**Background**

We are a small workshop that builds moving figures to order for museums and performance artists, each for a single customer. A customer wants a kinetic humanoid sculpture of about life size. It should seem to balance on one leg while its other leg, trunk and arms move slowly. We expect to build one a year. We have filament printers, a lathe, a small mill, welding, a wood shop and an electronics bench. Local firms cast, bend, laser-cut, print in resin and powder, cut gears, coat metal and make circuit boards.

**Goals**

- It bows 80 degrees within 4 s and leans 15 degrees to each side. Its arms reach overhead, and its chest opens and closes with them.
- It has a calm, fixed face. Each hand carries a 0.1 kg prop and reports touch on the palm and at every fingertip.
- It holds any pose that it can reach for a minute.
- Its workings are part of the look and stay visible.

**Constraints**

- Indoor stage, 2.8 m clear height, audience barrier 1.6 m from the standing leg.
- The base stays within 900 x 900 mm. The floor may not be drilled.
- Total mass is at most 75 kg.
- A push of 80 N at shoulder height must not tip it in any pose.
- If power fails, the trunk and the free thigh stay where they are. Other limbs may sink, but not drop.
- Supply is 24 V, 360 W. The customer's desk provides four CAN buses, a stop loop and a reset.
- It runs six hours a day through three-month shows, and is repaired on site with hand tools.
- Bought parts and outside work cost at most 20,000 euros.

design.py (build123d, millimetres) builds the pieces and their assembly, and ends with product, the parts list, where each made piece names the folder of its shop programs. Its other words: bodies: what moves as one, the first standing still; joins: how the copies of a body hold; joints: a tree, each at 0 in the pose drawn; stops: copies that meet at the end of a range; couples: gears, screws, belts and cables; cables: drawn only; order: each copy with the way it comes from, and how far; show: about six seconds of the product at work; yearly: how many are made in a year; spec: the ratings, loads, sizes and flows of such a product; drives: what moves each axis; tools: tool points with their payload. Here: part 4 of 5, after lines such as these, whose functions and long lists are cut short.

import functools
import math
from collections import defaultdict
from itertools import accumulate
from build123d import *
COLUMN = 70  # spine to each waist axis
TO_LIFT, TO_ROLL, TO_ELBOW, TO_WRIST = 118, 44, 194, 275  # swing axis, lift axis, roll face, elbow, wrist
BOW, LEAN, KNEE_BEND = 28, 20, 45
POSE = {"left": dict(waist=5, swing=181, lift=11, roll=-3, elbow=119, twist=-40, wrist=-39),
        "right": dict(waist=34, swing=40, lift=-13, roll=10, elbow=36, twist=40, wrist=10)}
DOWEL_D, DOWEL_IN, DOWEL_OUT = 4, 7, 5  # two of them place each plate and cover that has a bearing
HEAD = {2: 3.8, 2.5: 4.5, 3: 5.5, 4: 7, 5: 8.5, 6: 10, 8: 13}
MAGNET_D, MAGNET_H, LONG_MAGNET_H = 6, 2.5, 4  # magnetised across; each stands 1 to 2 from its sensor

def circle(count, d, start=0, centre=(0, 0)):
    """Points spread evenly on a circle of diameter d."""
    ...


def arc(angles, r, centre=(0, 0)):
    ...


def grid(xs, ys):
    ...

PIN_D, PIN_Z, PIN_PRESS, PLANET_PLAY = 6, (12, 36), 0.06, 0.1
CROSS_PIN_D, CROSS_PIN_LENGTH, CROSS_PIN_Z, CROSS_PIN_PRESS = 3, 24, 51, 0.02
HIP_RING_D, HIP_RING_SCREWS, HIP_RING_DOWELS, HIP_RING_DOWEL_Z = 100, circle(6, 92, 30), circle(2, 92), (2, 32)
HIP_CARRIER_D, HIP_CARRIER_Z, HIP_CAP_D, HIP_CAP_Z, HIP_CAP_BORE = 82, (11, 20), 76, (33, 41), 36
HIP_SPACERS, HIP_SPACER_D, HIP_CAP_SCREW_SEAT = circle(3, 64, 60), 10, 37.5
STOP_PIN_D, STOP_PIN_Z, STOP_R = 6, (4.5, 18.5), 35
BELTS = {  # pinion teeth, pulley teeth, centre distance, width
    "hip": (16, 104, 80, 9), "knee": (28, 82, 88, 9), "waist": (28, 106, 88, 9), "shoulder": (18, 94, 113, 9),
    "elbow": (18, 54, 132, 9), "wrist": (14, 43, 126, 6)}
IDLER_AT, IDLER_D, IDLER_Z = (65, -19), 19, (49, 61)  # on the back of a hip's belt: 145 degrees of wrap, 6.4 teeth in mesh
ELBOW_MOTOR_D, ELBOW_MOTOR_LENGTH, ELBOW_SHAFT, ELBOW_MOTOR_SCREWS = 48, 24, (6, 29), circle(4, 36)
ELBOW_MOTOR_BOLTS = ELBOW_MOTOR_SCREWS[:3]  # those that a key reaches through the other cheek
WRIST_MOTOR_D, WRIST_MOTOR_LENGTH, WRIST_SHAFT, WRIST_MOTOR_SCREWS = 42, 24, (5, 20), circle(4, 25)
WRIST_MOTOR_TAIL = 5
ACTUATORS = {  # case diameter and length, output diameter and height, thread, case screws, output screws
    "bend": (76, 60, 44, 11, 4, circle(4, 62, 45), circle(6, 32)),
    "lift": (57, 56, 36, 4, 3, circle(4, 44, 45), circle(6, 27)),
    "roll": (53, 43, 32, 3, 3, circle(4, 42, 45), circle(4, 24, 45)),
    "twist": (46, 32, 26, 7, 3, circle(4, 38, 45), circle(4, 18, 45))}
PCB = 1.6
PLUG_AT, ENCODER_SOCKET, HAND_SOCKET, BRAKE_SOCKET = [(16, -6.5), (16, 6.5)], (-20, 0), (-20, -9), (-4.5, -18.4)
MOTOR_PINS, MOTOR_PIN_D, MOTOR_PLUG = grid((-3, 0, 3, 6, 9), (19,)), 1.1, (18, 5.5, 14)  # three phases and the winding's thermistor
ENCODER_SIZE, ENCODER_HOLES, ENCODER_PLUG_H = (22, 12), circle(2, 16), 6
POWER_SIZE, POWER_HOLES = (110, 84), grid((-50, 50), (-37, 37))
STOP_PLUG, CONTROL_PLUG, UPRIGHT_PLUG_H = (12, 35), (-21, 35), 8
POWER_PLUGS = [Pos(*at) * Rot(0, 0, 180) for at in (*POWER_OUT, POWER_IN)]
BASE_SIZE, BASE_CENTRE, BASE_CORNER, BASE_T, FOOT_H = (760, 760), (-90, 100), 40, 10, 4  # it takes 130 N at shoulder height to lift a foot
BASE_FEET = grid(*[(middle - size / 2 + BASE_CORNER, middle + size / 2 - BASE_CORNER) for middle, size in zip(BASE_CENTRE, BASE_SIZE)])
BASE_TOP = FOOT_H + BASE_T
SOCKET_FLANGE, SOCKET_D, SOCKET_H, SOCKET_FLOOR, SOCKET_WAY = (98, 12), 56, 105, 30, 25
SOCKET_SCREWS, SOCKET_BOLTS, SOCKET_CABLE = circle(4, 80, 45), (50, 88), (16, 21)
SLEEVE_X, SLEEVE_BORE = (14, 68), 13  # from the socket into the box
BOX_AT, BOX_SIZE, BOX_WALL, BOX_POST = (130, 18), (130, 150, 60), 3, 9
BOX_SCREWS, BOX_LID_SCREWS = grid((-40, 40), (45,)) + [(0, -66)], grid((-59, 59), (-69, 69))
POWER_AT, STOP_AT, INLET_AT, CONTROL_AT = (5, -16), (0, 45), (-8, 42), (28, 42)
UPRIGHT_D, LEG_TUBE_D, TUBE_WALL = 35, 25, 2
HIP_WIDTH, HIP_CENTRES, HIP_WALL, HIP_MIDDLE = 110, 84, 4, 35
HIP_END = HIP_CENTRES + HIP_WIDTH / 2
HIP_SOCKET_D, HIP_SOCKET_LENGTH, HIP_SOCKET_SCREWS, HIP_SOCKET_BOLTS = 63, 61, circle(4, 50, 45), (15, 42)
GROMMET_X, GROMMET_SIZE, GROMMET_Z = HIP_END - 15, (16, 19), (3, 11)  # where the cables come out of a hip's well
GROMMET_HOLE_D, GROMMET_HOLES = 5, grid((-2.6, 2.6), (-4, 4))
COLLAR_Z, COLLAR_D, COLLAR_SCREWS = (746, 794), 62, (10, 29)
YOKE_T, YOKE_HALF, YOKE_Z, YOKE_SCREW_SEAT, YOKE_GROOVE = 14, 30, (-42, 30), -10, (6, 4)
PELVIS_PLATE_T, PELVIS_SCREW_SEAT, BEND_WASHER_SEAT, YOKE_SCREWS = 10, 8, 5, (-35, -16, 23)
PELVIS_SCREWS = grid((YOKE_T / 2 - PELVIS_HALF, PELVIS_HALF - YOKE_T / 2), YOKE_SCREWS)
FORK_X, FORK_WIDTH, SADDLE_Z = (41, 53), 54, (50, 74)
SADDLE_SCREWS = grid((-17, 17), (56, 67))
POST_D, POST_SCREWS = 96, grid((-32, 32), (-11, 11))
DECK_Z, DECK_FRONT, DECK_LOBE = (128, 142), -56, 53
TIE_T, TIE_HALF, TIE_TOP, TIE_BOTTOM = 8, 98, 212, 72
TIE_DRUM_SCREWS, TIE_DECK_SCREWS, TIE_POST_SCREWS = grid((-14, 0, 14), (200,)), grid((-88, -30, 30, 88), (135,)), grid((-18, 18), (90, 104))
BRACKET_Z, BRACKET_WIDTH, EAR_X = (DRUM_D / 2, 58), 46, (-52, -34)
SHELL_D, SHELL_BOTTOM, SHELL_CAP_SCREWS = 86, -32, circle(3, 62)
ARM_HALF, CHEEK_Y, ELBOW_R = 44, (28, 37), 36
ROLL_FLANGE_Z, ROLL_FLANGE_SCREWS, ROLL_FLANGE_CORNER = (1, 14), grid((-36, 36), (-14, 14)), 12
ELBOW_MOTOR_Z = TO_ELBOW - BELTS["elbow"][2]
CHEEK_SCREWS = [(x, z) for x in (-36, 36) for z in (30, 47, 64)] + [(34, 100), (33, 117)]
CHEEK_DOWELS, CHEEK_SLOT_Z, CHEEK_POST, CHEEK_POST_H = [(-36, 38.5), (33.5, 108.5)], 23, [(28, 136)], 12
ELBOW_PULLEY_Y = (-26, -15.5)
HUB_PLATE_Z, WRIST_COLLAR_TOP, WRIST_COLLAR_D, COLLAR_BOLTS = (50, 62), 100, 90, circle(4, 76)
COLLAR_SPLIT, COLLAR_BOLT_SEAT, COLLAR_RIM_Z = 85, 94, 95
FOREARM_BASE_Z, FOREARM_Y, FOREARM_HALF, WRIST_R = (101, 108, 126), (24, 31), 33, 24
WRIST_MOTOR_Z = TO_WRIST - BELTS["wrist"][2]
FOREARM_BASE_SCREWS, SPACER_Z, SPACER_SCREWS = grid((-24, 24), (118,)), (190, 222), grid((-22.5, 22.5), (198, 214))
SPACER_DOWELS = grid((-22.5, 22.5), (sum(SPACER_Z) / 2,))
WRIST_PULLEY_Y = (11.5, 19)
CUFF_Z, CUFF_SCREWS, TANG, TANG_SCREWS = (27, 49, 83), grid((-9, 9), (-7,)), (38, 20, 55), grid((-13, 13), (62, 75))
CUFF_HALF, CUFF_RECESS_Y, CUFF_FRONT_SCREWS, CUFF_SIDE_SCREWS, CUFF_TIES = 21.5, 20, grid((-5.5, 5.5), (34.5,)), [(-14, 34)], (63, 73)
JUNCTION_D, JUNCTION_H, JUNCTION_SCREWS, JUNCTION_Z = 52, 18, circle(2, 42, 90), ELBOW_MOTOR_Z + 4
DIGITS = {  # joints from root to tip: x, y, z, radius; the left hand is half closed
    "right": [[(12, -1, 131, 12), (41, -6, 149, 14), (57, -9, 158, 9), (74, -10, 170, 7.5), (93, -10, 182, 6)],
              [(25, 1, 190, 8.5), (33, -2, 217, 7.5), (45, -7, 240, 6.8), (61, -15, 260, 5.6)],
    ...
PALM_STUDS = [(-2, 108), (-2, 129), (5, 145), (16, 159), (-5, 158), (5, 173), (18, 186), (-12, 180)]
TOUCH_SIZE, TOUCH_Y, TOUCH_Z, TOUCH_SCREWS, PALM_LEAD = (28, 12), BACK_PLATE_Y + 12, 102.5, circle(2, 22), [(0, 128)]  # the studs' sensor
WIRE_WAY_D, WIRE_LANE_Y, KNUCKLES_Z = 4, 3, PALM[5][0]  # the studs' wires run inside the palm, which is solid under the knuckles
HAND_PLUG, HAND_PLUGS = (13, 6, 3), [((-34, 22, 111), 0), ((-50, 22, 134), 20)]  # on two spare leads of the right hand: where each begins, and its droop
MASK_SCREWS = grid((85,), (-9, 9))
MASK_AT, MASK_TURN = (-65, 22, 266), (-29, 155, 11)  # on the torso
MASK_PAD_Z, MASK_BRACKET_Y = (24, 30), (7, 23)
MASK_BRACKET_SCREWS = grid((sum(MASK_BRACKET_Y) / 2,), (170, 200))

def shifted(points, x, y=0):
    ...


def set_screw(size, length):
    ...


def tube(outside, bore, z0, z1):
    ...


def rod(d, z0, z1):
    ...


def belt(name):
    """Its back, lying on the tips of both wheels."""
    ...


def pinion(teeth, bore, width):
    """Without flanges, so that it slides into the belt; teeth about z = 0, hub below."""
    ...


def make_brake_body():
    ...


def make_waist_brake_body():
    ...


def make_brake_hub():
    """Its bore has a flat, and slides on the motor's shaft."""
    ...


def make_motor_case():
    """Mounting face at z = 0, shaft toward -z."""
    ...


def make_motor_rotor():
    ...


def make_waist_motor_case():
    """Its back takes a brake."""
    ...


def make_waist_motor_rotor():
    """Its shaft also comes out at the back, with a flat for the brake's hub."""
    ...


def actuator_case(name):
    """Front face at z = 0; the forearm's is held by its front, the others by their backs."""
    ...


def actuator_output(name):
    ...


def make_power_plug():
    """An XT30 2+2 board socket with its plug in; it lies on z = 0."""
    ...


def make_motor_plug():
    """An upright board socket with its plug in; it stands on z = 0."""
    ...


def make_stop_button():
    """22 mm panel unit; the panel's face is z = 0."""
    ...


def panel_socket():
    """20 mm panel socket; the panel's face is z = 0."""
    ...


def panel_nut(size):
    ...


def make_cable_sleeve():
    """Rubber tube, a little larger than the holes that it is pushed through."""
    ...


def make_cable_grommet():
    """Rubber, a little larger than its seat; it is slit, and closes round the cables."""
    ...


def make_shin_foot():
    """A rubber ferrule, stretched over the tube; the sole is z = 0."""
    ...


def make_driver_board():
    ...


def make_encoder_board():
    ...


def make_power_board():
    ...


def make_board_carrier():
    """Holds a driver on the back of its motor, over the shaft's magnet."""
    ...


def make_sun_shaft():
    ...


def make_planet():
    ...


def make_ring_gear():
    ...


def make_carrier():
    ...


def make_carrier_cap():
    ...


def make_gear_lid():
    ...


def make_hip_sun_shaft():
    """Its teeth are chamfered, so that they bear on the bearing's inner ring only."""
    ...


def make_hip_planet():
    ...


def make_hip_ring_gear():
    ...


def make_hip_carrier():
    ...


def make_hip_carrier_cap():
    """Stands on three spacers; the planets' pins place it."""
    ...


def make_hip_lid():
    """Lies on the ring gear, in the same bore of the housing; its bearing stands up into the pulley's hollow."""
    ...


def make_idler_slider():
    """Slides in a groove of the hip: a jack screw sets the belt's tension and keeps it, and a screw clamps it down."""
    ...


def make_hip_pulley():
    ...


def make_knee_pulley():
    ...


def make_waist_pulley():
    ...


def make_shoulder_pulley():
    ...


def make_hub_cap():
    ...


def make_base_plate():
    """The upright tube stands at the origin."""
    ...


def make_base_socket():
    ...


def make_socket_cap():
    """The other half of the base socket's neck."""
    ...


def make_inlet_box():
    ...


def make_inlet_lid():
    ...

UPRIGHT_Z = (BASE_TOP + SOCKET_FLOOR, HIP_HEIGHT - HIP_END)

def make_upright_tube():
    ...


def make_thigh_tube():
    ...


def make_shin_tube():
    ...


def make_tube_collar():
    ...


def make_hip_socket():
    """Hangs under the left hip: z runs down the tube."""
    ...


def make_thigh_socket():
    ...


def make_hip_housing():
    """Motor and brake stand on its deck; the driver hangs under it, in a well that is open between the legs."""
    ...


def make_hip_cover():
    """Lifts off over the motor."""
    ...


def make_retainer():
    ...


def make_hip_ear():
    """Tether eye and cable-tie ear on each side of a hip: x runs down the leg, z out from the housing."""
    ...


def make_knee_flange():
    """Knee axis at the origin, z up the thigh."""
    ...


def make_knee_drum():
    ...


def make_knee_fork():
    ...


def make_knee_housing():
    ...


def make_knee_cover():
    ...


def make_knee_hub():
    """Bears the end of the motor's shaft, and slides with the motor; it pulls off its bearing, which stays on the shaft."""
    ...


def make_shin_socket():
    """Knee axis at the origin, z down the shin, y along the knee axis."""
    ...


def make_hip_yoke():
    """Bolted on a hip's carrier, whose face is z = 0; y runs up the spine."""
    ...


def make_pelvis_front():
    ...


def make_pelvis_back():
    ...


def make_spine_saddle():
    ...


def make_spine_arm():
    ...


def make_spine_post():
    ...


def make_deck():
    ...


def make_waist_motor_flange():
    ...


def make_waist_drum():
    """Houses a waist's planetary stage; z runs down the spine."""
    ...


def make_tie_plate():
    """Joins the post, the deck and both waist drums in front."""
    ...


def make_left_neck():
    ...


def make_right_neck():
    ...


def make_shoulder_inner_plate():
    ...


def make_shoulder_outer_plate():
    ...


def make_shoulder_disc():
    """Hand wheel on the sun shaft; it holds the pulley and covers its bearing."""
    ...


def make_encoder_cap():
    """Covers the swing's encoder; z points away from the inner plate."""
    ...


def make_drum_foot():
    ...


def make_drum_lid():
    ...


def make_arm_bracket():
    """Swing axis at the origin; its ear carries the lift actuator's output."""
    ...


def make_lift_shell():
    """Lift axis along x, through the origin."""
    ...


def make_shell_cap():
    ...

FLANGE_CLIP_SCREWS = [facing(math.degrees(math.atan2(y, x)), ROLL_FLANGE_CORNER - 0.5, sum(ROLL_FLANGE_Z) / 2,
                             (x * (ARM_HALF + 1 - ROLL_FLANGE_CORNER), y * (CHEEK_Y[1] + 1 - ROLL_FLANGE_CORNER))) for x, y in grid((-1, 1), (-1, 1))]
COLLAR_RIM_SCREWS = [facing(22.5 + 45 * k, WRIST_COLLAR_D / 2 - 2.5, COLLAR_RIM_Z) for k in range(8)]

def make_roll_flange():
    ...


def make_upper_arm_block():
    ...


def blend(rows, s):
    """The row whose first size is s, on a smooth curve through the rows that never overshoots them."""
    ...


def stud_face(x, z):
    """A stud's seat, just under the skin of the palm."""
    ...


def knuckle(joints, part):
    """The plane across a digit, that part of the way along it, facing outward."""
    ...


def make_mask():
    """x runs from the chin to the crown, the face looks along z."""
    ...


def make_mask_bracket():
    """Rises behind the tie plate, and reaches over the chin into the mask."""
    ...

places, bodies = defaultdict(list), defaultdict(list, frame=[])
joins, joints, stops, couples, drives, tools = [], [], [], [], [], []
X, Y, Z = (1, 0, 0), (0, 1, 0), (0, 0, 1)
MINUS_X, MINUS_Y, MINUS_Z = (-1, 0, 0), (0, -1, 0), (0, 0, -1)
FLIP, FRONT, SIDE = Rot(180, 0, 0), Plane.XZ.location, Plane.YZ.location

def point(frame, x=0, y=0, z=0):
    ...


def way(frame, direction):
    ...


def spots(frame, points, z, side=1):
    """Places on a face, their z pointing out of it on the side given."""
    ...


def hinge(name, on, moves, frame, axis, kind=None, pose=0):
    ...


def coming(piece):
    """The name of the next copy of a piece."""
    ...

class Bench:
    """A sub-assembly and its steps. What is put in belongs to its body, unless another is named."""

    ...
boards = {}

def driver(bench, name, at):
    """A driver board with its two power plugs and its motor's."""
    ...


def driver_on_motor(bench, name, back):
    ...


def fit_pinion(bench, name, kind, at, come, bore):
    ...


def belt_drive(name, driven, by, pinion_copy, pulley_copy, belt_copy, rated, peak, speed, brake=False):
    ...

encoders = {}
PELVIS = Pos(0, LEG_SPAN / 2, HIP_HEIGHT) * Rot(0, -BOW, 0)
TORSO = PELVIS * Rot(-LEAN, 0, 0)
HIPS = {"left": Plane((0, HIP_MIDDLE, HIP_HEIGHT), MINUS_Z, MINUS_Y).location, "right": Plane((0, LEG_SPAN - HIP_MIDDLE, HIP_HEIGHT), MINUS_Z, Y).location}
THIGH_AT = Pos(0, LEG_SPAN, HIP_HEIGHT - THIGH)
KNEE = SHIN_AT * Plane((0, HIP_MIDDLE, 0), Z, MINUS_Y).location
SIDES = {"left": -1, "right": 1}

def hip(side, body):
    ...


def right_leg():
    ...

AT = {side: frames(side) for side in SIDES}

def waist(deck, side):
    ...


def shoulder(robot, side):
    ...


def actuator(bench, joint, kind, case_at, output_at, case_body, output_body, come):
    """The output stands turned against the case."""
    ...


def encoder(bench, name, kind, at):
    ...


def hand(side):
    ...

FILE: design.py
def forearm(side):
    name, elbow_at, at = f"{side} wrist", AT[side]["elbow"], AT[side]["forearm"]
    bench, collar = Bench(f"{side} forearm", f"{side} elbow"), Bench(f"{side} collar", f"{side} elbow")
    hub = bench.put(f"{side.capitalize()} elbow hub", elbow_at)
    bench.put("Magnet", elbow_at * FRONT * Pos(0, 0, CHEEK_Y[1] + 0.6 - MAGNET_H), travel=20, join=(hub, "glue"))
    face = Pos(0, 0, HUB_PLATE_Z[1] + ACTUATORS["twist"][1])
    collar.put("Forearm collar", elbow_at)
    actuator(collar, f"{side} twist", "twist", elbow_at * face, at * face, f"{side} elbow", f"{side} forearm", MINUS_Z)
    collar.screws("Screw M3x8", elbow_at, ACTUATORS["twist"][5], WRIST_COLLAR_TOP - 3)
    for place in COLLAR_RIM_SCREWS:
        collar.put("Plastic screw 2.5x8", elbow_at * place, travel=15)
    bench.put(f"{side.capitalize()} forearm sleeve", elbow_at, travel=30)
    bench.take(collar, elbow_at, Z, 40)
    bench.screws("Plastic screw 3x40", elbow_at, COLLAR_BOLTS, COLLAR_BOLT_SEAT)

    bench.body = body = f"{side} forearm"
    plain, driven, face = Bench(f"{body} plain plate", body), Bench(f"{body} motor plate", body), at * FRONT
    bench.put("Forearm base", at)
    bench.screws("Screw M3x12", at, ACTUATORS["twist"][6], FOREARM_BASE_Z[1] - 1)
    plate = plain.put("Forearm plain plate", at)
    plain.bearing("6802", face * Pos(0, TO_WRIST, -FOREARM_Y[0] - 5), Z, plate, body, f"{side} hand", coming("Wrist hub"))
    dowelled = Bench(f"{body} spacer", body)
    spacer = dowelled.put("Forearm spacer", at)
    for out in (-1, 1):
        dowelled.dowels(spacer, face, SPACER_DOWELS, out * FOREARM_Y[0], out, join="glue")
    plain.take(dowelled, at, MINUS_Y)
    plain.screws("Plastic screw 3x12", face, SPACER_SCREWS, 3 - FOREARM_Y[1], -1)
    bench.take(plain, at, Y)
    bench.screws("Plastic screw 3x12", face, FOREARM_BASE_SCREWS, 3 - FOREARM_Y[1], -1)
    palm, wrist_hub = hand(side)
    bench.take(palm, at, MINUS_Y)
    belt_y = sum(WRIST_PULLEY_Y) / 2
    band = bench.belt("wrist", face * Pos(0, TO_WRIST, -belt_y) * Rot(0, 0, -90))
    plate, motor_at = driven.put("Forearm motor plate", at), face * Pos(0, WRIST_MOTOR_Z, FOREARM_Y[0])
    driven.bearing("6802", face * Pos(0, TO_WRIST, FOREARM_Y[0]), MINUS_Z, plate, body, f"{side} hand", wrist_hub)
    by = driven.unit(("Wrist motor stator", body), ("Wrist motor rotor", f"{name} rotor"), motor_at, MINUS_Z)
    driven.screws("Screw M3x8", motor_at, WRIST_MOTOR_SCREWS, 4)
    driven.put("Magnet", motor_at * Pos(0, 0, WRIST_MOTOR_TAIL), travel=20, body=f"{name} rotor", join=(by[1], "glue"))
    small = fit_pinion(driven, name, "wrist", face * Pos(0, WRIST_MOTOR_Z, -belt_y) * FLIP, Z, 5)
    bench.take(driven, at, MINUS_Y)
    bench.screws("Plastic screw 3x12", face, FOREARM_BASE_SCREWS + SPACER_SCREWS, FOREARM_Y[1] - 3)
    driver(bench, name, face * Pos(0, WRIST_MOTOR_Z, FOREARM_Y[1] + 3.5))  # it covers the motor's screws, so the belt is tensioned first
    encoder(bench, name, "wrist", face * Pos(0, TO_WRIST, FOREARM_Y[1]) * Rot(0, 0, -90))
    hinge(f"{side} twist", f"{side} elbow", body, at * Pos(0, 0, WRIST_COLLAR_TOP), Z, "twist", POSE[side]["twist"])
    hinge(name, body, f"{side} hand", AT[side]["hand"], Y, "wrist", POSE[side]["wrist"])
    hinge(f"{name} rotor", body, f"{name} rotor", motor_at, Z)
    ratio = 0.95 * BELTS["wrist"][1] / BELTS["wrist"][0]
    belt_drive(name, name, by, small, wrist_hub, band, 0.2 * ratio, 0.5 * ratio, 120)
    return bench, hub


def arm(robot, side):
    name, body, at, shell_at = f"{side} elbow", f"{side} upper arm", AT[side]["upper arm"], AT[side]["shell"]
    bench, plain, driven, face = Bench(f"{side} arm", body), Bench(f"{side} plain cheek", body), Bench(f"{side} motor cheek", body), at * FRONT
    _, length, _, height, _, case_screws, out_screws = ACTUATORS["roll"]
    front = Pos(0, 0, height) * FLIP
    block = bench.put("Upper arm block", at)
    for out in (-1, 1):
        bench.dowels(block, face, CHEEK_DOWELS, out * CHEEK_Y[0], out)
    actuator(bench, f"{side} roll", "roll", at * front, shell_at * Pos(0, 0, TO_ROLL) * front, body, f"{side} shell", Z)
    bench.screws("Screw M3x12", at, case_screws, height + length + 5)
    bench.put(f"{side.capitalize()} roll flange", at, MINUS_Z)
    bench.screws("Plastic screw 3x16", at, ROLL_FLANGE_SCREWS, ROLL_FLANGE_Z[1] - 8, -1)
    for place in FLANGE_CLIP_SCREWS:
        bench.put("Plastic screw 3x10", at * place, travel=20)

    bench.body = f"{side} shell"
    bench.put("Lift shell", shell_at, MINUS_Z)
    bench.screws("Screw M3x12", shell_at, out_screws, TO_ROLL - 6, -1)
    bench.put("Shell cap", shell_at, MINUS_Z)
    bench.screws("Plastic screw 3x10", shell_at, SHELL_CAP_SCREWS, SHELL_BOTTOM - 4, -1)
    _, length, _, height, _, case_screws, out_screws = ACTUATORS["lift"]
    front, ear_at = SIDE * Pos(0, 0, EAR_X[1] + height) * FLIP, AT[side]["bracket"] * Pos(0, 0, TO_LIFT)
    actuator(bench, f"{side} lift", "lift", shell_at * front, ear_at * front, f"{side} shell", f"{side} bracket", Z)
    bench.screws("Screw M3x12", shell_at * SIDE, case_screws, EAR_X[1] + height + length + 6)

    bench.body = body
    plate = plain.put("Plain cheek", at)
    plain.bearing("6805", face * Pos(0, TO_ELBOW, -CHEEK_Y[0] - 7), Z, plate, body, name, coming(f"{side.capitalize()} elbow hub"))
    plain.inserts(4, plate, face, CHEEK_POST, CHEEK_POST_H - CHEEK_Y[0])
    plain.washed_screw("Screw M4x10", face, CHEEK_POST, CHEEK_POST_H - CHEEK_Y[0])
    bench.take(plain, at, Y)
    bench.screws("Plastic screw 3x12", face, CHEEK_SCREWS, 3 - CHEEK_Y[1], -1)
    lower, hub = forearm(side)
    bench.take(lower, at, MINUS_Y)
    belt_y = sum(ELBOW_PULLEY_Y) / 2
    band = bench.belt("elbow", face * Pos(0, TO_ELBOW, -belt_y) * Rot(0, 0, -90))
    plate, motor_at = driven.put("Motor cheek", at), face * Pos(0, ELBOW_MOTOR_Z, CHEEK_Y[1])
    driven.bearing("6805", face * Pos(0, TO_ELBOW, CHEEK_Y[0]), MINUS_Z, plate, body, name, hub)
    by = driven.unit(("Elbow motor case", body), ("Elbow motor shaft", f"{name} rotor"), motor_at)
    driven.screws("Screw M3x12", motor_at, ELBOW_MOTOR_BOLTS, -5, -1)
    small = fit_pinion(driven, name, "elbow", face * Pos(0, ELBOW_MOTOR_Z, -belt_y), MINUS_Z, 6)
    bench.take(driven, at, MINUS_Y)
    bench.screws("Plastic screw 3x12", face, CHEEK_SCREWS, CHEEK_Y[1] - 3, sunk=30)
    cover_at = face * Pos(0, JUNCTION_Z, -CHEEK_Y[1]) * FLIP  # it covers the way to the motor's screws, so the belt is tensioned first
    junction = Bench(f"{side} junction", body)
    cover = junction.put("Junction cover", cover_at)
    junction.put("Bus splitter", cover_at * Pos(0, 0, JUNCTION_H - 3) * FLIP, travel=30, join=(cover, "glue"))
    bench.take(junction, cover_at, Z, 30)
    bench.screws("Plastic screw 3x12", cover_at, JUNCTION_SCREWS, 4)
    driver_on_motor(bench, name, motor_at * Pos(0, 0, ELBOW_MOTOR_LENGTH))
    encoder(bench, name, "elbow", face * Pos(0, TO_ELBOW, CHEEK_Y[1]) * Rot(0, 0, 90))

    robot.take(bench, AT[side]["bracket"], X, 20)
    robot.screws("Screw M3x12", ear_at * SIDE, out_screws, EAR_X[1] - 6, -1, f"{side} bracket")
    hinge(f"{side} lift", f"{side} bracket", f"{side} shell", shell_at, (-SIDES[side], 0, 0), "lift", POSE[side]["lift"])
    hinge(f"{side} roll", f"{side} shell", body, at, Z, "roll", POSE[side]["roll"])
    hinge(name, body, name, AT[side]["elbow"], MINUS_Y, "elbow", POSE[side]["elbow"])
    hinge(f"{name} rotor", body, f"{name} rotor", motor_at, Z)
    ratio = 0.95 * BELTS["elbow"][1] / BELTS["elbow"][0]
    belt_drive(name, name, by, small, hub, band, 1.3 * ratio, 1.6 * ratio, 90)


BASE = Pos(0, 0, BASE_TOP)
BOX = BASE * Pos(*BOX_AT)
POWER_BOARD = BOX * Pos(*POWER_AT, BOX_POST)
BOX_LID = BOX * Pos(0, 0, BOX_SIZE[2])


def stand(robot):
    plate = robot.put("Base plate", Pos(0, 0, FOOT_H))
    feet = [robot.copy("Rubber foot", place) for place in spots(Location(), BASE_FEET, FOOT_H)]
    robot.step(feet, BASE, MINUS_Z, 20)
    joins.extend([foot, plate, "glue"] for foot in feet)
    socket = robot.put("Base socket", BASE)
    robot.screws("Screw M8x20", BASE, SOCKET_SCREWS, SOCKET_FLANGE[1])
    power, lid = Bench("power board", "frame"), Bench("inlet lid", "frame")
    robot.put("Inlet box", BOX)
    robot.screws("Screw M4x12", BOX, BOX_SCREWS, BOX_WALL, sunk=60)
    sleeve = robot.copy("Cable sleeve", BASE * SIDE * Pos(0, SOCKET_CABLE[1]))
    robot.steps.append({"put": [sleeve], "path": [[SLEEVE_X[1] - SLEEVE_X[0] + 4, 0, 0], [0, 0, 60]]})
    joins.append([sleeve, socket, "press"])
    board = power.put("Power board", POWER_BOARD)
    power.many("Power plug", [POWER_BOARD * at * Pos(0, 0, PCB) for at in POWER_PLUGS], 20, join=(board, "solder"))
    robot.take(power, BOX, Z)
    robot.screws("Plastic screw 3x8", POWER_BOARD, POWER_HOLES, PCB, sunk=60)
    for piece, at in (("Inlet", INLET_AT), ("Control socket", CONTROL_AT)):
        place = BOX * SIDE * Pos(*at, BOX_SIZE[0] / 2)
        robot.put(piece, place)
        robot.steps.append({"put": [robot.copy("Inlet nut", place * Pos(0, 0, -BOX_WALL) * FLIP)], "path": [way(place, (0, 0, -15)), [0, 0, 60]]})
    lid.put("Inlet lid", BOX_LID)
    lid.put("Stop button", BOX_LID * Pos(*STOP_AT, BOX_WALL))
    lid.put("Stop button nut", BOX_LID * Pos(*STOP_AT) * FLIP)
    robot.take(lid, BOX, Z)
    robot.screws("Plastic screw 3x12", BOX_LID, BOX_LID_SCREWS, BOX_WALL)
    robot.put("Upright tube", Pos(0, 0, UPRIGHT_Z[0]), travel=120)
    robot.put("Socket cap", BASE, MINUS_Y, 40)
    robot.cross_bolts(6, 65, BASE, SOCKET_D / 2, SOCKET_BOLTS)
    collar_at, aside = Pos(0, 0, COLLAR_Z[0]), Bench("collar", "frame")
    collar = aside.put("Tube collar", collar_at)
    for side in (-1, 1):
        aside.inserts(5, collar, collar_at * SIDE, grid((0,), COLLAR_SCREWS), side * (COLLAR_D / 2 - 0.5), side)
    robot.take(aside, collar_at, Z, 340)
    for side in (-1, 1):
        robot.screws("Screw M5x16", collar_at * SIDE, grid((0,), COLLAR_SCREWS), side * (UPRIGHT_D / 2 + 16), side)
    under_hip = Pos(0, 0, UPRIGHT_Z[1]) * Rot(0, 180, 0)
    robot.put("Hip socket", under_hip, MINUS_Z)
    robot.cross_bolts(5, 55, under_hip, 24, HIP_SOCKET_BOLTS)  # drawn shut before the hip is screwed on
    robot.take(hip("left", "frame"), BASE, Z)
    for x, y in HIP_SOCKET_SCREWS:
        robot.steps.append({"put": [robot.copy("Screw M5x60", under_hip * Pos(x, y, 51))], "path": [way(under_hip, (0, 0, 75)), way(under_hip, (30 * x, 30 * y, 0))]})
    hinge("left hip", "frame", "pelvis", HIPS["left"], Z, "hip", BOW)


def pelvis(robot):
    back_at = PELVIS * SIDE * Pos(0, 0, YOKE_HALF)
    front_at = PELVIS * Rot(0, 0, 180) * SIDE * Pos(0, 0, YOKE_HALF)
    robot.body = "pelvis"
    robot.put("Pelvis back", back_at)
    robot.screws("Screw M5x16", back_at, PELVIS_SCREWS[:len(YOKE_SCREWS)], PELVIS_SCREW_SEAT)
    robot.take(right_leg(), PELVIS, MINUS_X, 150)
    robot.screws("Screw M5x16", back_at, PELVIS_SCREWS[len(YOKE_SCREWS):], PELVIS_SCREW_SEAT)
    front, arm_aside = Bench("side bend", "pelvis"), Bench("spine arm", "torso")
    front_plate = front.put("Pelvis front", front_at)
    actuator(front, "side bend", "bend", back_at, TORSO * SIDE * Pos(0, 0, YOKE_HALF), "pelvis", "torso", Z)
    front.washed_screw("Screw M4x12", front_at, ACTUATORS["bend"][5], BEND_WASHER_SEAT)
    robot.take(front, PELVIS, MINUS_X)
    robot.screws("Screw M5x16", front_at, PELVIS_SCREWS, PELVIS_SCREW_SEAT)
    hinge("side bend", "pelvis", "torso", PELVIS, MINUS_X, "bend", LEAN)

    robot.body, saddle_aside = "torso", Bench("spine saddle", "torso")
    saddle = saddle_aside.put("Spine saddle", TORSO)
    saddle_aside.inserts(4, saddle, TORSO * SIDE, SADDLE_SCREWS, -FORK_X[0], -1)
    saddle_aside.inserts(5, saddle, TORSO, POST_SCREWS, SADDLE_Z[1])
    robot.take(saddle_aside, TORSO, X)
    robot.washed_screw("Screw M4x20", TORSO * SIDE, ACTUATORS["bend"][6], FORK_X[1])
    spine_arm = arm_aside.put("Spine arm", TORSO)
    arm_aside.bearing("6805", TORSO * SIDE * Pos(0, 0, -FORK_X[0] - 7), Z, spine_arm, "torso", "pelvis", front_plate)
    robot.take(arm_aside, TORSO, MINUS_X, 40)
    robot.screws("Screw M4x16", TORSO * SIDE, SADDLE_SCREWS, -FORK_X[0] - 8, -1)


MASK_PLACE = TORSO * Pos(*MASK_AT) * Rot(*MASK_TURN)


def torso(robot):
    deck = Bench("deck", "torso")
    deck.inserts(4, deck.put("Deck", TORSO), TORSO * SIDE, TIE_DECK_SCREWS, DECK_FRONT, -1)
    for side in SIDES:
        waist(deck, side)
    deck.put("Tie plate", TORSO, MINUS_X)
    deck.screws("Screw M4x16", TORSO * SIDE, shifted(TIE_DRUM_SCREWS, -COLUMN) + shifted(TIE_DRUM_SCREWS, COLUMN) + TIE_DECK_SCREWS, DECK_FRONT - TIE_T, -1)
    post = Bench("spine post", "torso")
    post.inserts(4, post.put("Spine post", TORSO), TORSO * SIDE, TIE_POST_SCREWS, DECK_FRONT, -1)
    robot.take(post, TORSO, Z)
    robot.take(deck, TORSO, Z)
    robot.screws("Screw M5x70", TORSO, POST_SCREWS, DECK_Z[1] - 5)
    robot.screws("Screw M4x16", TORSO * SIDE, TIE_POST_SCREWS, DECK_FRONT - TIE_T, -1)
    robot.put("Mask bracket", TORSO, travel=90)
    robot.screws("Plastic screw 3x12", TORSO * SIDE, MASK_BRACKET_SCREWS, DECK_FRONT - TIE_T + 4, -1)
    robot.put("Mask", MASK_PLACE, way(MASK_PLACE.inverse() * TORSO, (-0.55, -0.15, -0.82)), 100)
    robot.screws("Plastic screw 3x14", MASK_PLACE, MASK_SCREWS, MASK_PAD_Z[0], -1, sunk=40)
    for side in SIDES:
        shoulder(robot, side)
    for side in SIDES:
        arm(robot, side)


ROBOT = Bench("robot", "frame")
stand(ROBOT)
pelvis(ROBOT)
torso(ROBOT)


# ================================================================ cables
WRAPPED, BUS, CONTROL_CABLE = (6.5, "black rubber"), (5, "black rubber"), (5.5, "grey plastic")
TWISTED_PAIRS = (1.3, "#3a1c18 plastic"), (1.3, "#c8a830 plastic")
RED, BLACK_CORE, YELLOW, BLUE = ((1.6, f"{colour} plastic") for colour in ("#8e241c", "#18181a", "#d8b428", "#3a5ca8"))
RED_PAIR, BLACK_PAIR, FINE_WIRE, LACING = (1.3, RED[1]), (1.3, BLACK_CORE[1]), (0.5, "steel"), (0.8, "white plastic")
BUS_BEND = 16


def via(body, frame, *points, heading=None):
    return [(body, Vector(point(frame, *at)), heading and Vector(way(frame, heading))) for at in points]


def plug(name, k, heading=None):
    return via(*boards[name], (PLUG_AT[k][0] + 20, PLUG_AT[k][1], PCB + 2.6), heading=heading)


def pole(name, k):
    """Of a motor's plug."""
    return via(*boards[name], (*MOTOR_PINS[k], PCB + MOTOR_PLUG[2]), heading=MINUS_Z)


def headed(legs):
    """The points of a run, each with the way in which a smooth curve passes it."""
    on, at, headings = zip(*[stop for leg in legs for stop in leg])
    runs = [b - a for a, b in zip(at, at[1:])]
    ways = [heading or (a * (b.length / a.length) + b * (a.length / b.length)).normalized() for a, b, heading in zip(runs, runs[1:], headings[1:])]
    first, last = (2 * run.dot(next_way) / run.dot(run) * run - next_way for run, next_way in ((runs[0], ways[0]), (runs[-1], ways[-1])))
    return list(zip(on, at, [headings[0] or first, *ways, headings[-1] or last]))


def cable(kind, *legs):
    return {"d": kind[0], "finish": kind[1], "through": [[body, [round(v, 2) for v in at], [round(v, 4) for v in heading]] for body, at, heading in headed(legs)]}


def bundled(count, d, *legs):
    """So many runs, on a circle of diameter d about one."""
    run, runs = headed(legs), [[] for _ in range(count)]
    across = (run[len(run) // 2][1] - run[0][1]).cross(run[-1][1] - run[0][1])
    for body, at, heading in run:
        across = (across - heading * across.dot(heading)).normalized()
        for stops_so_far, (u, v) in zip(runs, circle(count, d)):
            stops_so_far.append((body, at + across * u + heading.cross(across) * v, heading))
    return runs


def strands(*legs):
    """An unsleeved bus cable: a red and a black core, and the CAN pair in yellow."""
    return [cable(kind, run) for kind, run in zip((TWISTED_PAIRS[1], RED, BLACK_CORE), bundled(3, 1.85, *legs))]


def riser(k):
    """From one of the power board's four plugs, through the sleeve, up the tube past its cross bolts, and out of the left hip's well."""
    side, below, apart = (1, 1, -1, -1)[k], (1, -1, -1, 1)[k], BUS[0] / 2 + 0.1
    start, y, z, r = SLEEVE_X[0] - 2, side * apart, SOCKET_CABLE[1] - below * apart, SOCKET_CABLE[1] + below * apart
    (x, height), = arc([-135], r, (start, z + r))
    down, across, out = GROMMET_X + side * GROMMET_HOLES[-1][0], -below * GROMMET_HOLES[-1][1], HIP_MIDDLE + 2 - side * apart
    return [*via("frame", POWER_BOARD * POWER_PLUGS[k], (20, 0, PCB + 2.6)), *via("frame", BASE, (SLEEVE_X[1], y, z), (start, y, z), heading=MINUS_X),
            *via("frame", BASE, (x, y, height)),
            *via("frame", BASE, (start - r, y, z + r), (start - r, y, 110), (-9 * below, 4 * side, 400), (-9 * below, 4 * side, 960), heading=Z),
            *via("frame", HIPS["left"], (HIP_END + 19, 1.6 * across, out), (down + BUS_BEND, across, out), heading=MINUS_X),
            *via("frame", HIPS["left"], (down, across, out - BUS_BEND), (down, across, 0), heading=MINUS_Z)]


def round_the_wall(name, k, inward):
    """A hip's bus cable turns through the notch behind its plug, toward the other leg."""
    x, y = PLUG_AT[k][0] + 20, PLUG_AT[k][1]
    run = [*plug(name, k, MINUS_X if inward else X), *via(*boards[name], (x + BUS_BEND, y, PCB + 2.6 + BUS_BEND), heading=MINUS_Z if inward else Z)]
    return run[::-1] if inward else run


def motor_leads(name, *legs, starts=((),) * 4, kinds=(BLACK_CORE, RED, BLUE)):
    """Three phases and the thermistor's pair, which fan out to their plug."""
    return [cable(kind, start, run, pole(name, k)) for k, (kind, start, run) in enumerate(zip((*kinds, BLACK_PAIR), starts, bundled(4, 2.3, *legs)))]


def over_the_edge(name):
    """From a motor behind its driver, to above the plug."""
    x, y = MOTOR_PINS[1][0] + 1.5, MOTOR_PINS[1][1]
    return via(*boards[name], (x, y + 16, PCB + MOTOR_PLUG[2] + 1), heading=Z) + via(*boards[name], (x, y + 8, PCB + MOTOR_PLUG[2] + 9), heading=MINUS_Y)


def hip_leads(side, body, **outside):
    """The motor's go in by the cover's notch and round the tower; both they and the brake's pass the deck."""
    name, at = f"{side} hip", HIPS[side]
    return [*motor_leads(name, via(body, at, *[(68, 33, 84), (66, 38, 78)] * (not outside), (66.5, 37.5, 68), (67.5, 37.5, 57), (80, 40.7, 47), (97, 39.5, 41),
                                   (108, 33, 30), (109.5, 32, 18), (109, 29, 2), (105, 22, -10), (101, 12, -12)), **outside),
            cable(BLACK_PAIR, via(body, at, (98, -21.5, 30), (104.5, -29, 30), (110, -30.5, 26), (111.5, -30, 19), (108, -28, 8), (88, -16, -1), (67, -7, 0)),
                  via(*boards[name], (*BRAKE_SOCKET, PCB + ENCODER_PLUG_H), heading=MINUS_Z))]


def signal(name, *legs):
    """From a joint's encoder board to its driver: one twisted pair for 3.3 V and ground, one for clock and data."""
    ends = via(*encoders[name], (0, 0, -ENCODER_PLUG_H)), via(*boards[name], (ENCODER_SOCKET[0] - 2, ENCODER_SOCKET[1], PCB + 1.5))
    return [cable(kind, run) for kind, run in zip(TWISTED_PAIRS, bundled(2, TWISTED_PAIRS[0][0], ends[0], *legs, ends[1]))]


def to_the_wrist_encoder(side, out):
    return signal(f"{side} wrist", via(f"{side} forearm", AT[side]["forearm"], (1, -48, 269), (2, -out, 255), (-2, -out, 236), (-12, -46, 205), (-29, -38, 170), (-30, -38, 154)))


def behind(joints, part, r, onward=0):
    """A point on the back of a digit, r from its bones."""
    plane, out = knuckle(joints, part), Vector(0, 1, part / 2)
    return tuple(plane.origin + (out - plane.z_dir * out.dot(plane.z_dir)).normalized() * r + plane.z_dir * onward)


def hand_leads(side):
    """From the wrist driver, over the wrist's axis, to the touch board; from there a fine wire to each fingertip's stud, and a bunch to those of the palm."""
    body, at, top, end = f"{side} hand", AT[side]["hand"], TOUCH_Y + 3.5, TOUCH_Z + TOUCH_SIZE[1] / 2 - 1
    feed = bundled(2, RED_PAIR[0], via(*boards[f"{side} wrist"], (HAND_SOCKET[0] - 2, HAND_SOCKET[1], PCB + 1.5)),
                   via(f"{side} forearm", AT[side]["forearm"], (-33, -35, 143), (-37, -22, 165), (-35, 10, 205), (-25, 34, 240), (0, 34, TO_WRIST - 8)),
                   via(body, at, (0, 34, 14), (0, 20, CUFF_TIES[0]), (0, 20, CUFF_TIES[1]), (0, top - 1, 90), (0, top, 2 * TOUCH_Z - end)))
    leads = [cable(kind, run) for kind, run in zip((RED_PAIR, BLACK_PAIR), feed)]
    bunch = bundled(len(PALM_STUDS), 1.4, via(body, at, (0, top, end), (0, top, 120)), via(body, at, (0, TOUCH_Y - 5, PALM_LEAD[0][1]), (0, 8, PALM_LEAD[0][1]), heading=MINUS_Y))
    for k, (run, (x, z)) in enumerate(zip(bunch, PALM_STUDS)):
        past_thumb = [(SIDES[side] * (k - 7) / 2, WIRE_LANE_Y, 137)] * (z > 137)
        in_way = [(SIDES[side] * x, WIRE_LANE_Y, z - back) for back in (16, 2.5)] * (z >= KNUCKLES_Z)
        to_tip = [(SIDES[side] * x, depth - stud_face(x, z), z) for depth in (7.5 if in_way else 9, 6)]
        leads.append(cable((FINE_WIRE[0], RED[1]), run, via(body, at, *past_thumb, *in_way, heading=Z), via(body, at, *to_tip, heading=MINUS_Y)))
    for lane, finger in zip((7, 4, 2, -2, -4), DIGITS[side]):
        joints, thumb = [(SIDES[side] * x, y, z) for x, y, z, _ in finger], finger is DIGITS[side][0]
        radii = [(k / (len(finger) - 1), joint[3]) for k, joint in enumerate(finger)]
        along = [behind(joints, part, blend(radii, part)[1] + gap) for part, gap in ((0.25, 4), (0.5, 2), (0.75, 2), (0.9, 1.5), (1, -0.5))]
        over = [(SIDES[side] * 24, top - 1, 120)] if thumb else [(SIDES[side] * lane, top - 1, 150), (joints[0][0], 20, joints[0][2] - 6)]
        leads.append(cable(FINE_WIRE, via(body, at, (SIDES[side] * lane, top, end), *over, *along, behind(joints, 1, HEAD[2] / 2, 1.5))))
    for z, (_, hole) in zip(CUFF_TIES, TANG_SCREWS):
        half = [(TANG_SCREWS[-1][0], -18, hole), (17, -20.9, hole), (25, -20.2, z), (28.2, -14, z), (28.2, 12, z), (25, 18.2, z), (14, 19.7, z)]
        leads.append(cable(LACING, via(body, at, *half, (0, 22, z), *[(-x, y, height) for x, y, height in half[::-1]])))
    for k, ((x, y, z), _) in enumerate(HAND_PLUGS if side == "right" else []):
        leads.append(cable((RED_PAIR, BLACK_PAIR)[k], via(body, at, (-7.5, top + 1, TOUCH_Z + 3 + 2 * k), (-20, top - 1, TOUCH_Z + 5 + 7 * k), (x + 8, y + 1, z - 1 - 3 * k), (x, y, z))))
    return leads


# Supply: 24 V, 15 A, from a bench supply at the inlet. The control socket brings four CAN pairs and the stop loop from the controller's desk, which
# stands out of the figure's reach with a second stop button and the reset. Both stop buttons carry only the 17 mA of the power board's loop; either
# opens its transistor switch and its relay, in series, and only the reset closes them again, softly. They feed four fused branches, each a CAN bus
# of its own that ends in 120 ohms at the controller and at its last driver; each bus cable carries 24 V and CAN, from plug to plug:
#   legs, 7.5 A: left hip, right hip, knee          side bend, 7.5 A: its actuator, with driver, encoder and brake inside
#   left side and right side, 7.5 A each: waist, swing, elbow and wrist drivers; lift, roll and twist actuators (drivers and encoders inside)
# Each driver board makes its own 3.3 V (0.2 A) and feeds its motor through the motor plug, up to its CURRENT_LIMIT (the bridge and the plug bear 8 A),
# and less once the winding's thermistor passes 70 C. It reads the rotor's magnet under it, its joint's encoder board through the signal lead, at a
# wrist the hand's touch board too, and at a hip or a waist it lets off the brake (0.7 A for 0.2 s, then chopped to 0.2 A). Without power, or on a driver's fault, the
# brakes of both hips, both waists and the side bend close; shin and arms sink against their motors, which the dropped relay puts on 2.2 ohms. There are no fans.
# A planetary joint's encoder repeats with each turn of its sun, but the rotor then stands 95 (hip), 150 (knee, waist) or 80 degrees (swing) further on:
# the two absolute angles together tell the pose at switch-on, over the whole range.
# A cable is tied at its plugs, where it goes through a wall and where it passes a joint's axis; between these it hangs free, long enough for the
# joints' whole ranges, and its points only give the way it hangs in this pose. The ties are not drawn
cables = [
    # inlet, control socket and stop button, to the power board
    cable(BUS, via("frame", BOX, (BOX_SIZE[0] / 2 - 16, *INLET_AT), (24, -8, 42), (3, -23, 29)), via("frame", POWER_BOARD * POWER_PLUGS[-1], (20, 0, PCB + 2.6), heading=MINUS_X)),
    cable(CONTROL_CABLE, via("frame", BOX, (BOX_SIZE[0] / 2 - 16, *CONTROL_AT), (7, 22, 42), heading=MINUS_X), via("frame", POWER_BOARD, (*CONTROL_PLUG, PCB + UPRIGHT_PLUG_H), heading=MINUS_Z)),
    *[cable(RED, via("frame", BOX, (3 * k, STOP_AT[1] - 10.5, 34), (10 + 2 * k, 25, 31)),
            via("frame", POWER_BOARD, (STOP_PLUG[0] + k, STOP_PLUG[1], PCB + UPRIGHT_PLUG_H), heading=MINUS_Z)) for k in (-1, 1)],
    # legs: power board, up the tube, to the left hip
    cable(BUS, riser(1), via("frame", HIPS["left"], (119, 16, -21), (99, 42, -26)), round_the_wall("left hip", 1, True)),
    # left hip to right hip, in a loop that lets the legs part
    cable(BUS, round_the_wall("left hip", 0, False), via("frame", HIPS["left"], (88, 48, -32), (130, 26, -36), (175, 12, -32)),
          via("right thigh", HIPS["right"], (200, 0, -55), (175, 12, -32), (130, 26, -36), (88, 48, -30)), round_the_wall("right hip", 0, True)),
    # right hip, down the thigh, to the knee
    *strands(round_the_wall("right hip", 1, False), via("right thigh", HIPS["right"], (100, 42, -19), (119, 17, -17)),
             via("right thigh", HIPS["right"] * Pos(GROMMET_X, 0), *[(*GROMMET_HOLES[-1], z) for z in (0, 20)], heading=Z), via("right thigh", HIPS["right"], (140, 5, 35), (160, 6.5, 35)),
             via("right thigh", THIGH_AT, (-7, 0, 200), (-6, -1, 78), (-10, 0, 58), (-26, 1, 56), (-39, 0, 56), (-52, 4, 42), (-65, 16, 15), (-50, 36, -6)),
             via("shin", KNEE, (-22, -22, -31), (43, -38, -34), (43, -13, -26)), plug("knee", 0)),
    # side bend
    *strands(riser(0), via("frame", HIPS["left"], (122, -18, -20), (108, -28, -46)), via("pelvis", PELVIS, (-58, -4, -62), (-72, 0, -18), (-58, 0, -1), (-30, 0, 0))),
    # left side and right side: power board to the waists
    cable(BUS, riser(2), via("frame", HIPS["left"], (117, 6, -28), (100, 20, -45)),
          via("pelvis", PELVIS, (50, -10, -52), (68, -6, 0)), via("torso", TORSO, (74, -5, 70), (86, -4, 135), (88, -8, 168)), plug("left waist", 0)),
    cable(BUS, riser(3), via("frame", HIPS["left"], (119, -3, -38), (104, 14, -59)),
          via("pelvis", PELVIS, (54, 6, -52), (68, 6, 0)), via("torso", TORSO, (74, 5, 70), (86, 4, 135), (88, 8, 168)), plug("right waist", 0)),
    # left waist to shoulder
    cable(WRAPPED, plug("left waist", 1), via("torso", TORSO, (140, -5, 191), (145, -14, 221), (143, -28, 254), (115, -26, 299)),
          via("left chest", AT["left"]["chest"], (76, 45, 89), (46, 11, 72), (57, -27, 75), (58, -67, 89)), plug("left swing", 0)),
    # left shoulder to elbow driver
    cable(WRAPPED, plug("left swing", 1),
          via("left chest", AT["left"]["swing"], (160, -1, 99), (153, -19, 81), (92, -47, 92), (38, -44, 91), (-3, -28, 86)),
          via("left bracket", AT["left"]["bracket"], (-35, -63, 26), (-28, -48, 117)),
          via("left upper arm", AT["left"]["upper arm"], (3, -84, -7), (39, -86, 22)), plug("left elbow", 0)),
    # left elbow driver to the junction
    *strands(plug("left elbow", 1), via("left upper arm", AT["left"]["upper arm"], (49, -62, 68), (53, -35, 68), (52, 0, 66), (48, 32, 63), (32, 46, 61), (11, 46, 61))),
    # left junction to the wrist driver: it turns about the elbow's axis, and hangs free from there
    cable(WRAPPED, via("left upper arm", AT["left"]["upper arm"], (-11, 46, 66), (-27, 47, 68), (-40, 60, 94), (-10, 66, 132), (22, 70, 165), (26, 73, TO_ELBOW + 2), (0, 76, TO_ELBOW + 27)),
          via("left elbow", AT["left"]["upper arm"], (-26, 79, TO_ELBOW + 2), (-25, 82, 165), (-18, 82, 115), (-18, 78, 62), (-46, 52, 22)),
          via("left forearm", AT["left"]["forearm"], (54, -106, 140)), via("left forearm", AT["left"]["forearm"], (60, -63, 143), heading=Y), plug("left wrist", 0, MINUS_X)),
    # left wrist driver to the forearm actuator
    cable(WRAPPED, plug("left wrist", 1),
          via("left forearm", AT["left"]["forearm"], (66, -13, 138), (75, 18, 152), (37, 38, 187), (-4, 41, 232), (-61, 20, 202), (-70, 20, 139)),
          via("left elbow", AT["left"]["elbow"], (116, 42, 91), (126, 43, 53), (104, 55, 20), (1, 52, 0), (-1, 23, -4), (0, 2, 9), (1, -3, 40), (0, 0, 62))),
    # right waist to shoulder
    cable(WRAPPED, plug("right waist", 1), via("torso", TORSO, (78, 12, 193), (62, 16, 221)),
          via("right chest", AT["right"]["swing"], (163, 63, 42), (174, 39, 88), (169, 6, 115)), plug("right swing", 0)),
    # right shoulder to the junction
    cable(WRAPPED, plug("right swing", 1), via("right chest", AT["right"]["swing"], (163, -18, 131), (132, -62, 120), (60, -50, 105)),
          via("right bracket", AT["right"]["bracket"], (-21, 72, 40), (-54, 28, 75), (-63, -69, 116)),
          via("right upper arm", AT["right"]["upper arm"], (-106, -34, -2), (-82, -1, 25), (-45, 44, 56), (-11, 46, 62))),
    # right junction to the elbow driver
    cable(WRAPPED, via("right upper arm", AT["right"]["upper arm"], (11, 46, 70), (41, 42, 76), (58, 8, 97), (28, -62, 128), (8, -106, 99), (35, -88, 58)), plug("right elbow", 0)),
    # right elbow driver to the wrist driver
    *strands(plug("right elbow", 1), via("right upper arm", AT["right"]["upper arm"], (45, -69, 94), (14, -112, 151), (24, -121, 200), (2, -106, 236), (-39, -73, 234)),
             via("right forearm", AT["right"]["forearm"], (33, -53, 91), (44, -52, 126)), plug("right wrist", 0)),
    # right junction to the forearm actuator
    *strands(via("right upper arm", AT["right"]["upper arm"], (-11, 46, 71), (-36, 49, 77), (-23, 43, 124), (34, 67, 125), (-26, 59, 146), (-30, 46, 163)),
             via("right elbow", AT["right"]["elbow"], (-2, 45, 0), (2, 25, -1), (0, 1, 13), (0, 0, 40), (0, 0, 62))),
    # junctions to the roll actuators
    *[strand for side in SIDES for strand in strands(via(f"{side} upper arm", AT[side]["upper arm"], (0, 40, 66), (0, 26, 66), (0, 10, 64), (0, 0, 54), (0, 0, 46)))],
    # junctions to the lift actuators: each loop has 240 and more, of which the roll takes 180 at its far end
    cable(WRAPPED, via("left upper arm", AT["left"]["upper arm"], (11, 46, 70), (40, 44, 75), (69, 27, 94), (99, 17, 86), (119, 13, 64), (112, 10, 37)),
          via("left shell", AT["left"]["shell"], (80, 3, 44), (66, 0, 12)), via("left shell", AT["left"]["shell"], (42, 0, 0), (26, 0, 0), heading=MINUS_X)),
    *strands(via("right upper arm", AT["right"]["upper arm"], (11, 46, 61), (36, 48, 62), (72, 64, 60), (102, 72, 30)),
             via("right shell", AT["right"]["shell"], (96, 66, 18), (70, 14, 2)), via("right shell", AT["right"]["shell"], (42, 0, 0), (26, 0, 0), heading=MINUS_X)),
    # the motors' leads
    *hip_leads("left", "frame", kinds=(YELLOW, BLUE, RED), starts=[via("frame", HIPS["left"], *start) for start in (
        [(65, 0, 105), (59, 1, 112), (46, -8, 115), (34, -2, 108), (44, 26, 92), (62, 37, 79)],
        [(80, 15, 105), (83, 18, 112), (96, 25, 112), (93, 36, 101), (72, 39, 85)],
        [(93, 23, 105), (92, 28, 112), (88, 46, 110), (82, 52, 96), (70, 41, 81)],
        [(66, 32, 82), (64.5, 37, 79)])]),
    *hip_leads("right", "right thigh"),
    *motor_leads("knee", via("shin", KNEE, (88, 35, -5), (88, 41, -10)), over_the_edge("knee")),

    *motor_leads("left waist", via("torso", TORSO, (98.5, -36.6, 116), (103, -25, 109), (108, -14, 116), (110, -12, 150), (103, -38, 194), (88, -54, 208), (74, -65, 204))),
    *motor_leads("right waist", via("torso", TORSO, (98.5, 36.6, 116), (103, 25, 109), (108, 14, 116), (110, 10, 150), (116, 38, 190), (113, 50, 204), (109, 61, 203))),
    *[lead for side in SIDES for lead in (
        *motor_leads(f"{side} swing", via(f"{side} chest", AT[side]["swing"], (113, 35, 76), (113, 43, 82), (114, 42, 108)), over_the_edge(f"{side} swing")),
        *motor_leads(f"{side} elbow", via(f"{side} upper arm", AT[side]["upper arm"], (0, -42, 86), (0, -46, 95), (1, -62, 99)), over_the_edge(f"{side} elbow")),
        *motor_leads(f"{side} wrist", via(f"{side} forearm", AT[side]["forearm"], (0, -17.5, 170), (0, -24, 177.5), (0, -32, 178.5)), over_the_edge(f"{side} wrist")))],
    # the waists' brakes, round the back of the deck
    cable(BLACK_PAIR, via("torso", TORSO, (116, -70, 77), (128, -71, 78), (146, -73, 100), (146, -74, 150), (130, -75, 186), (113, -75, 193)),
          via(*boards["left waist"], (*BRAKE_SOCKET, PCB + ENCODER_PLUG_H), heading=MINUS_Z)),
    cable(BLACK_PAIR, via("torso", TORSO, (116, 70, 77), (128, 71, 78), (146, 74, 100), (146, 78, 150), (132, 83, 184), (108, 85, 193), (86, 81, 195), (73, 76, 193)),
          via(*boards["right waist"], (*BRAKE_SOCKET, PCB + ENCODER_PLUG_H), heading=MINUS_Z)),
    # encoders
    *signal("left hip", via("pelvis", PELVIS, (0, -46, -3), (0, -43, -12), (0, -43, -42), (0, -36, -66)),
            via("frame", HIPS["left"], (100, -12, -24), (102, -38, -16), (88, -38, 2), (81, -29, 11))),
    *signal("right hip", via("pelvis", PELVIS, (0, 46, -3), (0, 43, -12), (0, 43, -42), (0, 36, -66)),
            via("right thigh", HIPS["right"], (78, -34, -25), (86, -36, -4), (85, -35, 7), (81, -29, 11))),
    *signal("knee", via("right thigh", THIGH_AT, (0, 48, 0), (8, 58, 0)), via("shin", KNEE, (50, 25, -28), (104, 34, -26), (121, 9, -24))),
    *[lead for side, out in SIDES.items() for lead in (
        *signal(f"{side} waist", via(f"{side} chest", AT[side]["chest"], (0, 0, 12), (0, out * 8, 21), (0, out * 30, 22), (20, out * 50, 22)),
                via("torso", TORSO, (66, out * 120, 220), (88, out * 108, 186))),
        *signal(f"{side} swing", via(f"{side} chest", AT[side]["swing"], (0, 0, -8), (8, 0, -14), (20, 0, -15), (70, 0, -19), (144, 9, -22), (173, 22, 7), (160, 34, 70),
                                     (125, 48, 100), (88, 28, 117), (82, 6, 118))),
        *signal(f"{side} elbow", via(f"{side} upper arm", AT[side]["upper arm"], (-4, -53, 199), (-18, -52, 208), (-33, -47, 197), (-33, -48, 160), (-30, -62, 110), (-36, -72, 72))))],
    *to_the_wrist_encoder("left", 68),
    *to_the_wrist_encoder("right", 48),
    # hands
    *hand_leads("left"),
    *hand_leads("right"),
]


def copies(piece, shape):
    return [place * shape for place in places[piece]]


if __name__ == "__main__":
    assembly = Compound(children=[
        *copies("Base plate", make_base_plate()),  # Base plate
        *copies("Rubber foot", rod(30, -FOOT_H, 0)),  # Rubber foot
        *copies("Base socket", make_base_socket()),  # Base socket
        *copies("Inlet box", make_inlet_box()),  # Inlet box
        *copies("Cable sleeve", make_cable_sleeve()),  # Cable sleeve
        *copies("Cable grommet", make_cable_grommet()),  # Cable grommet
        *copies("Power board", make_power_board()),  # Power board
        *copies("Power plug", make_power_plug()),  # Power plug
        *copies("Inlet", panel_socket()),  # Inlet
        *copies("Control socket", panel_socket()),  # Control socket
        *copies("Inlet nut", panel_nut(20)),  # Inlet nut
        *copies("Inlet lid", make_inlet_lid()),  # Inlet lid
        *copies("Stop button", make_stop_button()),  # Stop button
        *copies("Stop button nut", panel_nut(22)),  # Stop button nut
        *copies("Upright tube", make_upright_tube()),  # Upright tube
        *copies("Socket cap", make_socket_cap()),  # Socket cap
        *copies("Tube collar", make_tube_collar()),  # Tube collar
        *copies("Hip housing", make_hip_housing()),  # Hip housing
        *copies("Brake body", make_brake_body()),  # Brake body
        *copies("Brake hub", make_brake_hub()),  # Brake hub
        *copies("Hip carrier", make_hip_carrier()),  # Hip carrier
        *copies("Stop pin", rod(STOP_PIN_D, 0, STOP_PIN_Z[1] - STOP_PIN_Z[0])),  # Stop pin
        *copies("Hip planet pin", rod(PIN_D, 0, PIN_Z[1] - PIN_Z[0])),  # Hip planet pin
        *copies("Hip sun shaft", make_hip_sun_shaft()),  # Hip sun shaft
        *copies("Carrier spacer", tube(HIP_SPACER_D, 4.3, 0, HIP_CAP_Z[0] - HIP_CARRIER_Z[1])),  # Carrier spacer
        *copies("Hip carrier cap", make_hip_carrier_cap()),  # Hip carrier cap
        *copies("Ring dowel", rod(DOWEL_D, 0, HIP_RING_DOWEL_Z[1] - HIP_RING_DOWEL_Z[0])),  # Ring dowel
        *copies("Hip ring gear", make_hip_ring_gear()),  # Hip ring gear
        *copies("Hip lid", make_hip_lid()),  # Hip lid
        *copies("Idler slider", make_idler_slider()),  # Idler slider
        *copies("Idler inner", tube(12, 6, 0, IDLER_Z[1] - IDLER_Z[0])),  # Idler inner
        *copies("Idler roller", tube(IDLER_D, 12.2, 0.5, IDLER_Z[1] - IDLER_Z[0] - 0.5)),  # Idler roller
        *copies("Jack screw", set_screw(4, 10)),  # Jack screw
        *copies("Driver board", make_driver_board()),  # Driver board
        *copies("Motor plug", make_motor_plug()),  # Motor plug
        *copies("Carrier", make_carrier()),  # Carrier
        *copies("Sun shaft", make_sun_shaft()),  # Sun shaft
        *copies("Planet pin", rod(PIN_D, 0, PIN_Z[1] - PIN_Z[0])),  # Planet pin
        *copies("Magnet", rod(MAGNET_D, 0, MAGNET_H)),  # Magnet
        *copies("Encoder board", make_encoder_board()),  # Encoder board
        *copies("Hip planet", make_hip_planet()),  # Hip planet
        *copies("Carrier cap", make_carrier_cap()),  # Carrier cap
        *copies("Cross pin", rod(CROSS_PIN_D, 0, CROSS_PIN_LENGTH)),  # Cross pin
        *copies("Ring gear", make_ring_gear()),  # Ring gear
        *copies("Gear lid", make_gear_lid()),  # Gear lid
        *copies("Hip pulley", make_hip_pulley()),  # Hip pulley
        *copies("Hip belt", belt("hip")),  # Hip belt
        *copies("Hip cover", make_hip_cover()),  # Hip cover
        *copies("Motor case", make_motor_case()),  # Motor case
        *copies("Motor rotor", make_motor_rotor()),  # Motor rotor
        *copies("Pinion 16T bore 8", pinion(16, 8, 9)),  # Pinion 16T bore 8
        *copies("Retainer", make_retainer()),  # Retainer
        *copies("Hub cap", make_hub_cap()),  # Hub cap
        *copies("Hip ear", make_hip_ear()),  # Hip ear
        *copies("Hip yoke", make_hip_yoke()),  # Hip yoke
        *copies("Hip socket", make_hip_socket()),  # Hip socket
        *copies("Pelvis back", make_pelvis_back()),  # Pelvis back
        *copies("Thigh socket", make_thigh_socket()),  # Thigh socket
        *copies("Thigh tube", make_thigh_tube()),  # Thigh tube
        *copies("Knee housing", make_knee_housing()),  # Knee housing
        *copies("Long magnet", rod(MAGNET_D, 0, LONG_MAGNET_H)),  # Long magnet
        *copies("Board carrier", make_board_carrier()),  # Board carrier
        *copies("Planet", make_planet()),  # Planet
        *copies("Knee pulley", make_knee_pulley()),  # Knee pulley
        *copies("Pinion 28T bore 8", pinion(28, 8, 9)),  # Pinion 28T bore 8
        *copies("Knee belt", belt("knee")),  # Knee belt
        *copies("Knee cover", make_knee_cover()),  # Knee cover
        *copies("Knee hub", make_knee_hub()),  # Knee hub
        *copies("Shin socket", make_shin_socket()),  # Shin socket
        *copies("Shin tube", make_shin_tube()),  # Shin tube
        *copies("Shin foot", make_shin_foot()),  # Shin foot
        *copies("Knee fork", make_knee_fork()),  # Knee fork
        *copies("Knee drum", make_knee_drum()),  # Knee drum
        *copies("Knee flange", make_knee_flange()),  # Knee flange
        *copies("Pelvis front", make_pelvis_front()),  # Pelvis front
        *copies("Bend actuator case", actuator_case("bend")),  # Bend actuator case
        *copies("Bend actuator output", actuator_output("bend")),  # Bend actuator output
        *copies("Spine saddle", make_spine_saddle()),  # Spine saddle
        *copies("Spine arm", make_spine_arm()),  # Spine arm
        *copies("Deck", make_deck()),  # Deck
        *copies("Waist drum", make_waist_drum()),  # Waist drum
        *copies("Waist pulley", make_waist_pulley()),  # Waist pulley
        *copies("Waist motor flange", make_waist_motor_flange()),  # Waist motor flange
        *copies("Waist motor case", make_waist_motor_case()),  # Waist motor case
        *copies("Waist motor rotor", make_waist_motor_rotor()),  # Waist motor rotor
        *copies("Waist brake body", make_waist_brake_body()),  # Waist brake body
        *copies("Waist brake hub", make_brake_hub()),  # Waist brake hub
        *copies("Waist belt", belt("waist")),  # Waist belt
        *copies("Tie plate", make_tie_plate()),  # Tie plate
        *copies("Spine post", make_spine_post()),  # Spine post
        *copies("Mask bracket", make_mask_bracket()),  # Mask bracket
        *copies("Mask", make_mask()),  # Mask
        *copies("Drum foot", make_drum_foot()),  # Drum foot
        *copies("Drum lid", make_drum_lid()),  # Drum lid
        *copies("Shoulder pulley", make_shoulder_pulley()),  # Shoulder pulley
        *copies("Arm bracket", make_arm_bracket()),  # Arm bracket
        *copies("Left neck", make_left_neck()),  # Left neck
        *copies("Shoulder inner plate", make_shoulder_inner_plate()),  # Shoulder inner plate
        *copies("Encoder cap", make_encoder_cap()),  # Encoder cap
        *copies("Shoulder belt", belt("shoulder")),  # Shoulder belt
        *copies("Shoulder outer plate", make_shoulder_outer_plate()),  # Shoulder outer plate
        *copies("Pinion 18T bore 8", pinion(18, 8, 9)),  # Pinion 18T bore 8
        *copies("Shoulder disc", make_shoulder_disc()),  # Shoulder disc
        *copies("Right neck", make_right_neck()),  # Right neck
        *copies("Upper arm block", make_upper_arm_block()),  # Upper arm block
        *copies("Roll actuator case", actuator_case("roll")),  # Roll actuator case
        *copies("Roll actuator output", actuator_output("roll")),  # Roll actuator output
        *copies("Left roll flange", make_roll_flange()),  # Left roll flange
        *copies("Lift shell", make_lift_shell()),  # Lift shell
        *copies("Shell cap", make_shell_cap()),  # Shell cap
        *copies("Lift actuator case", actuator_case("lift")),  # Lift actuator case
        *copies("Lift actuator output", actuator_output("lift")),  # Lift actuator output
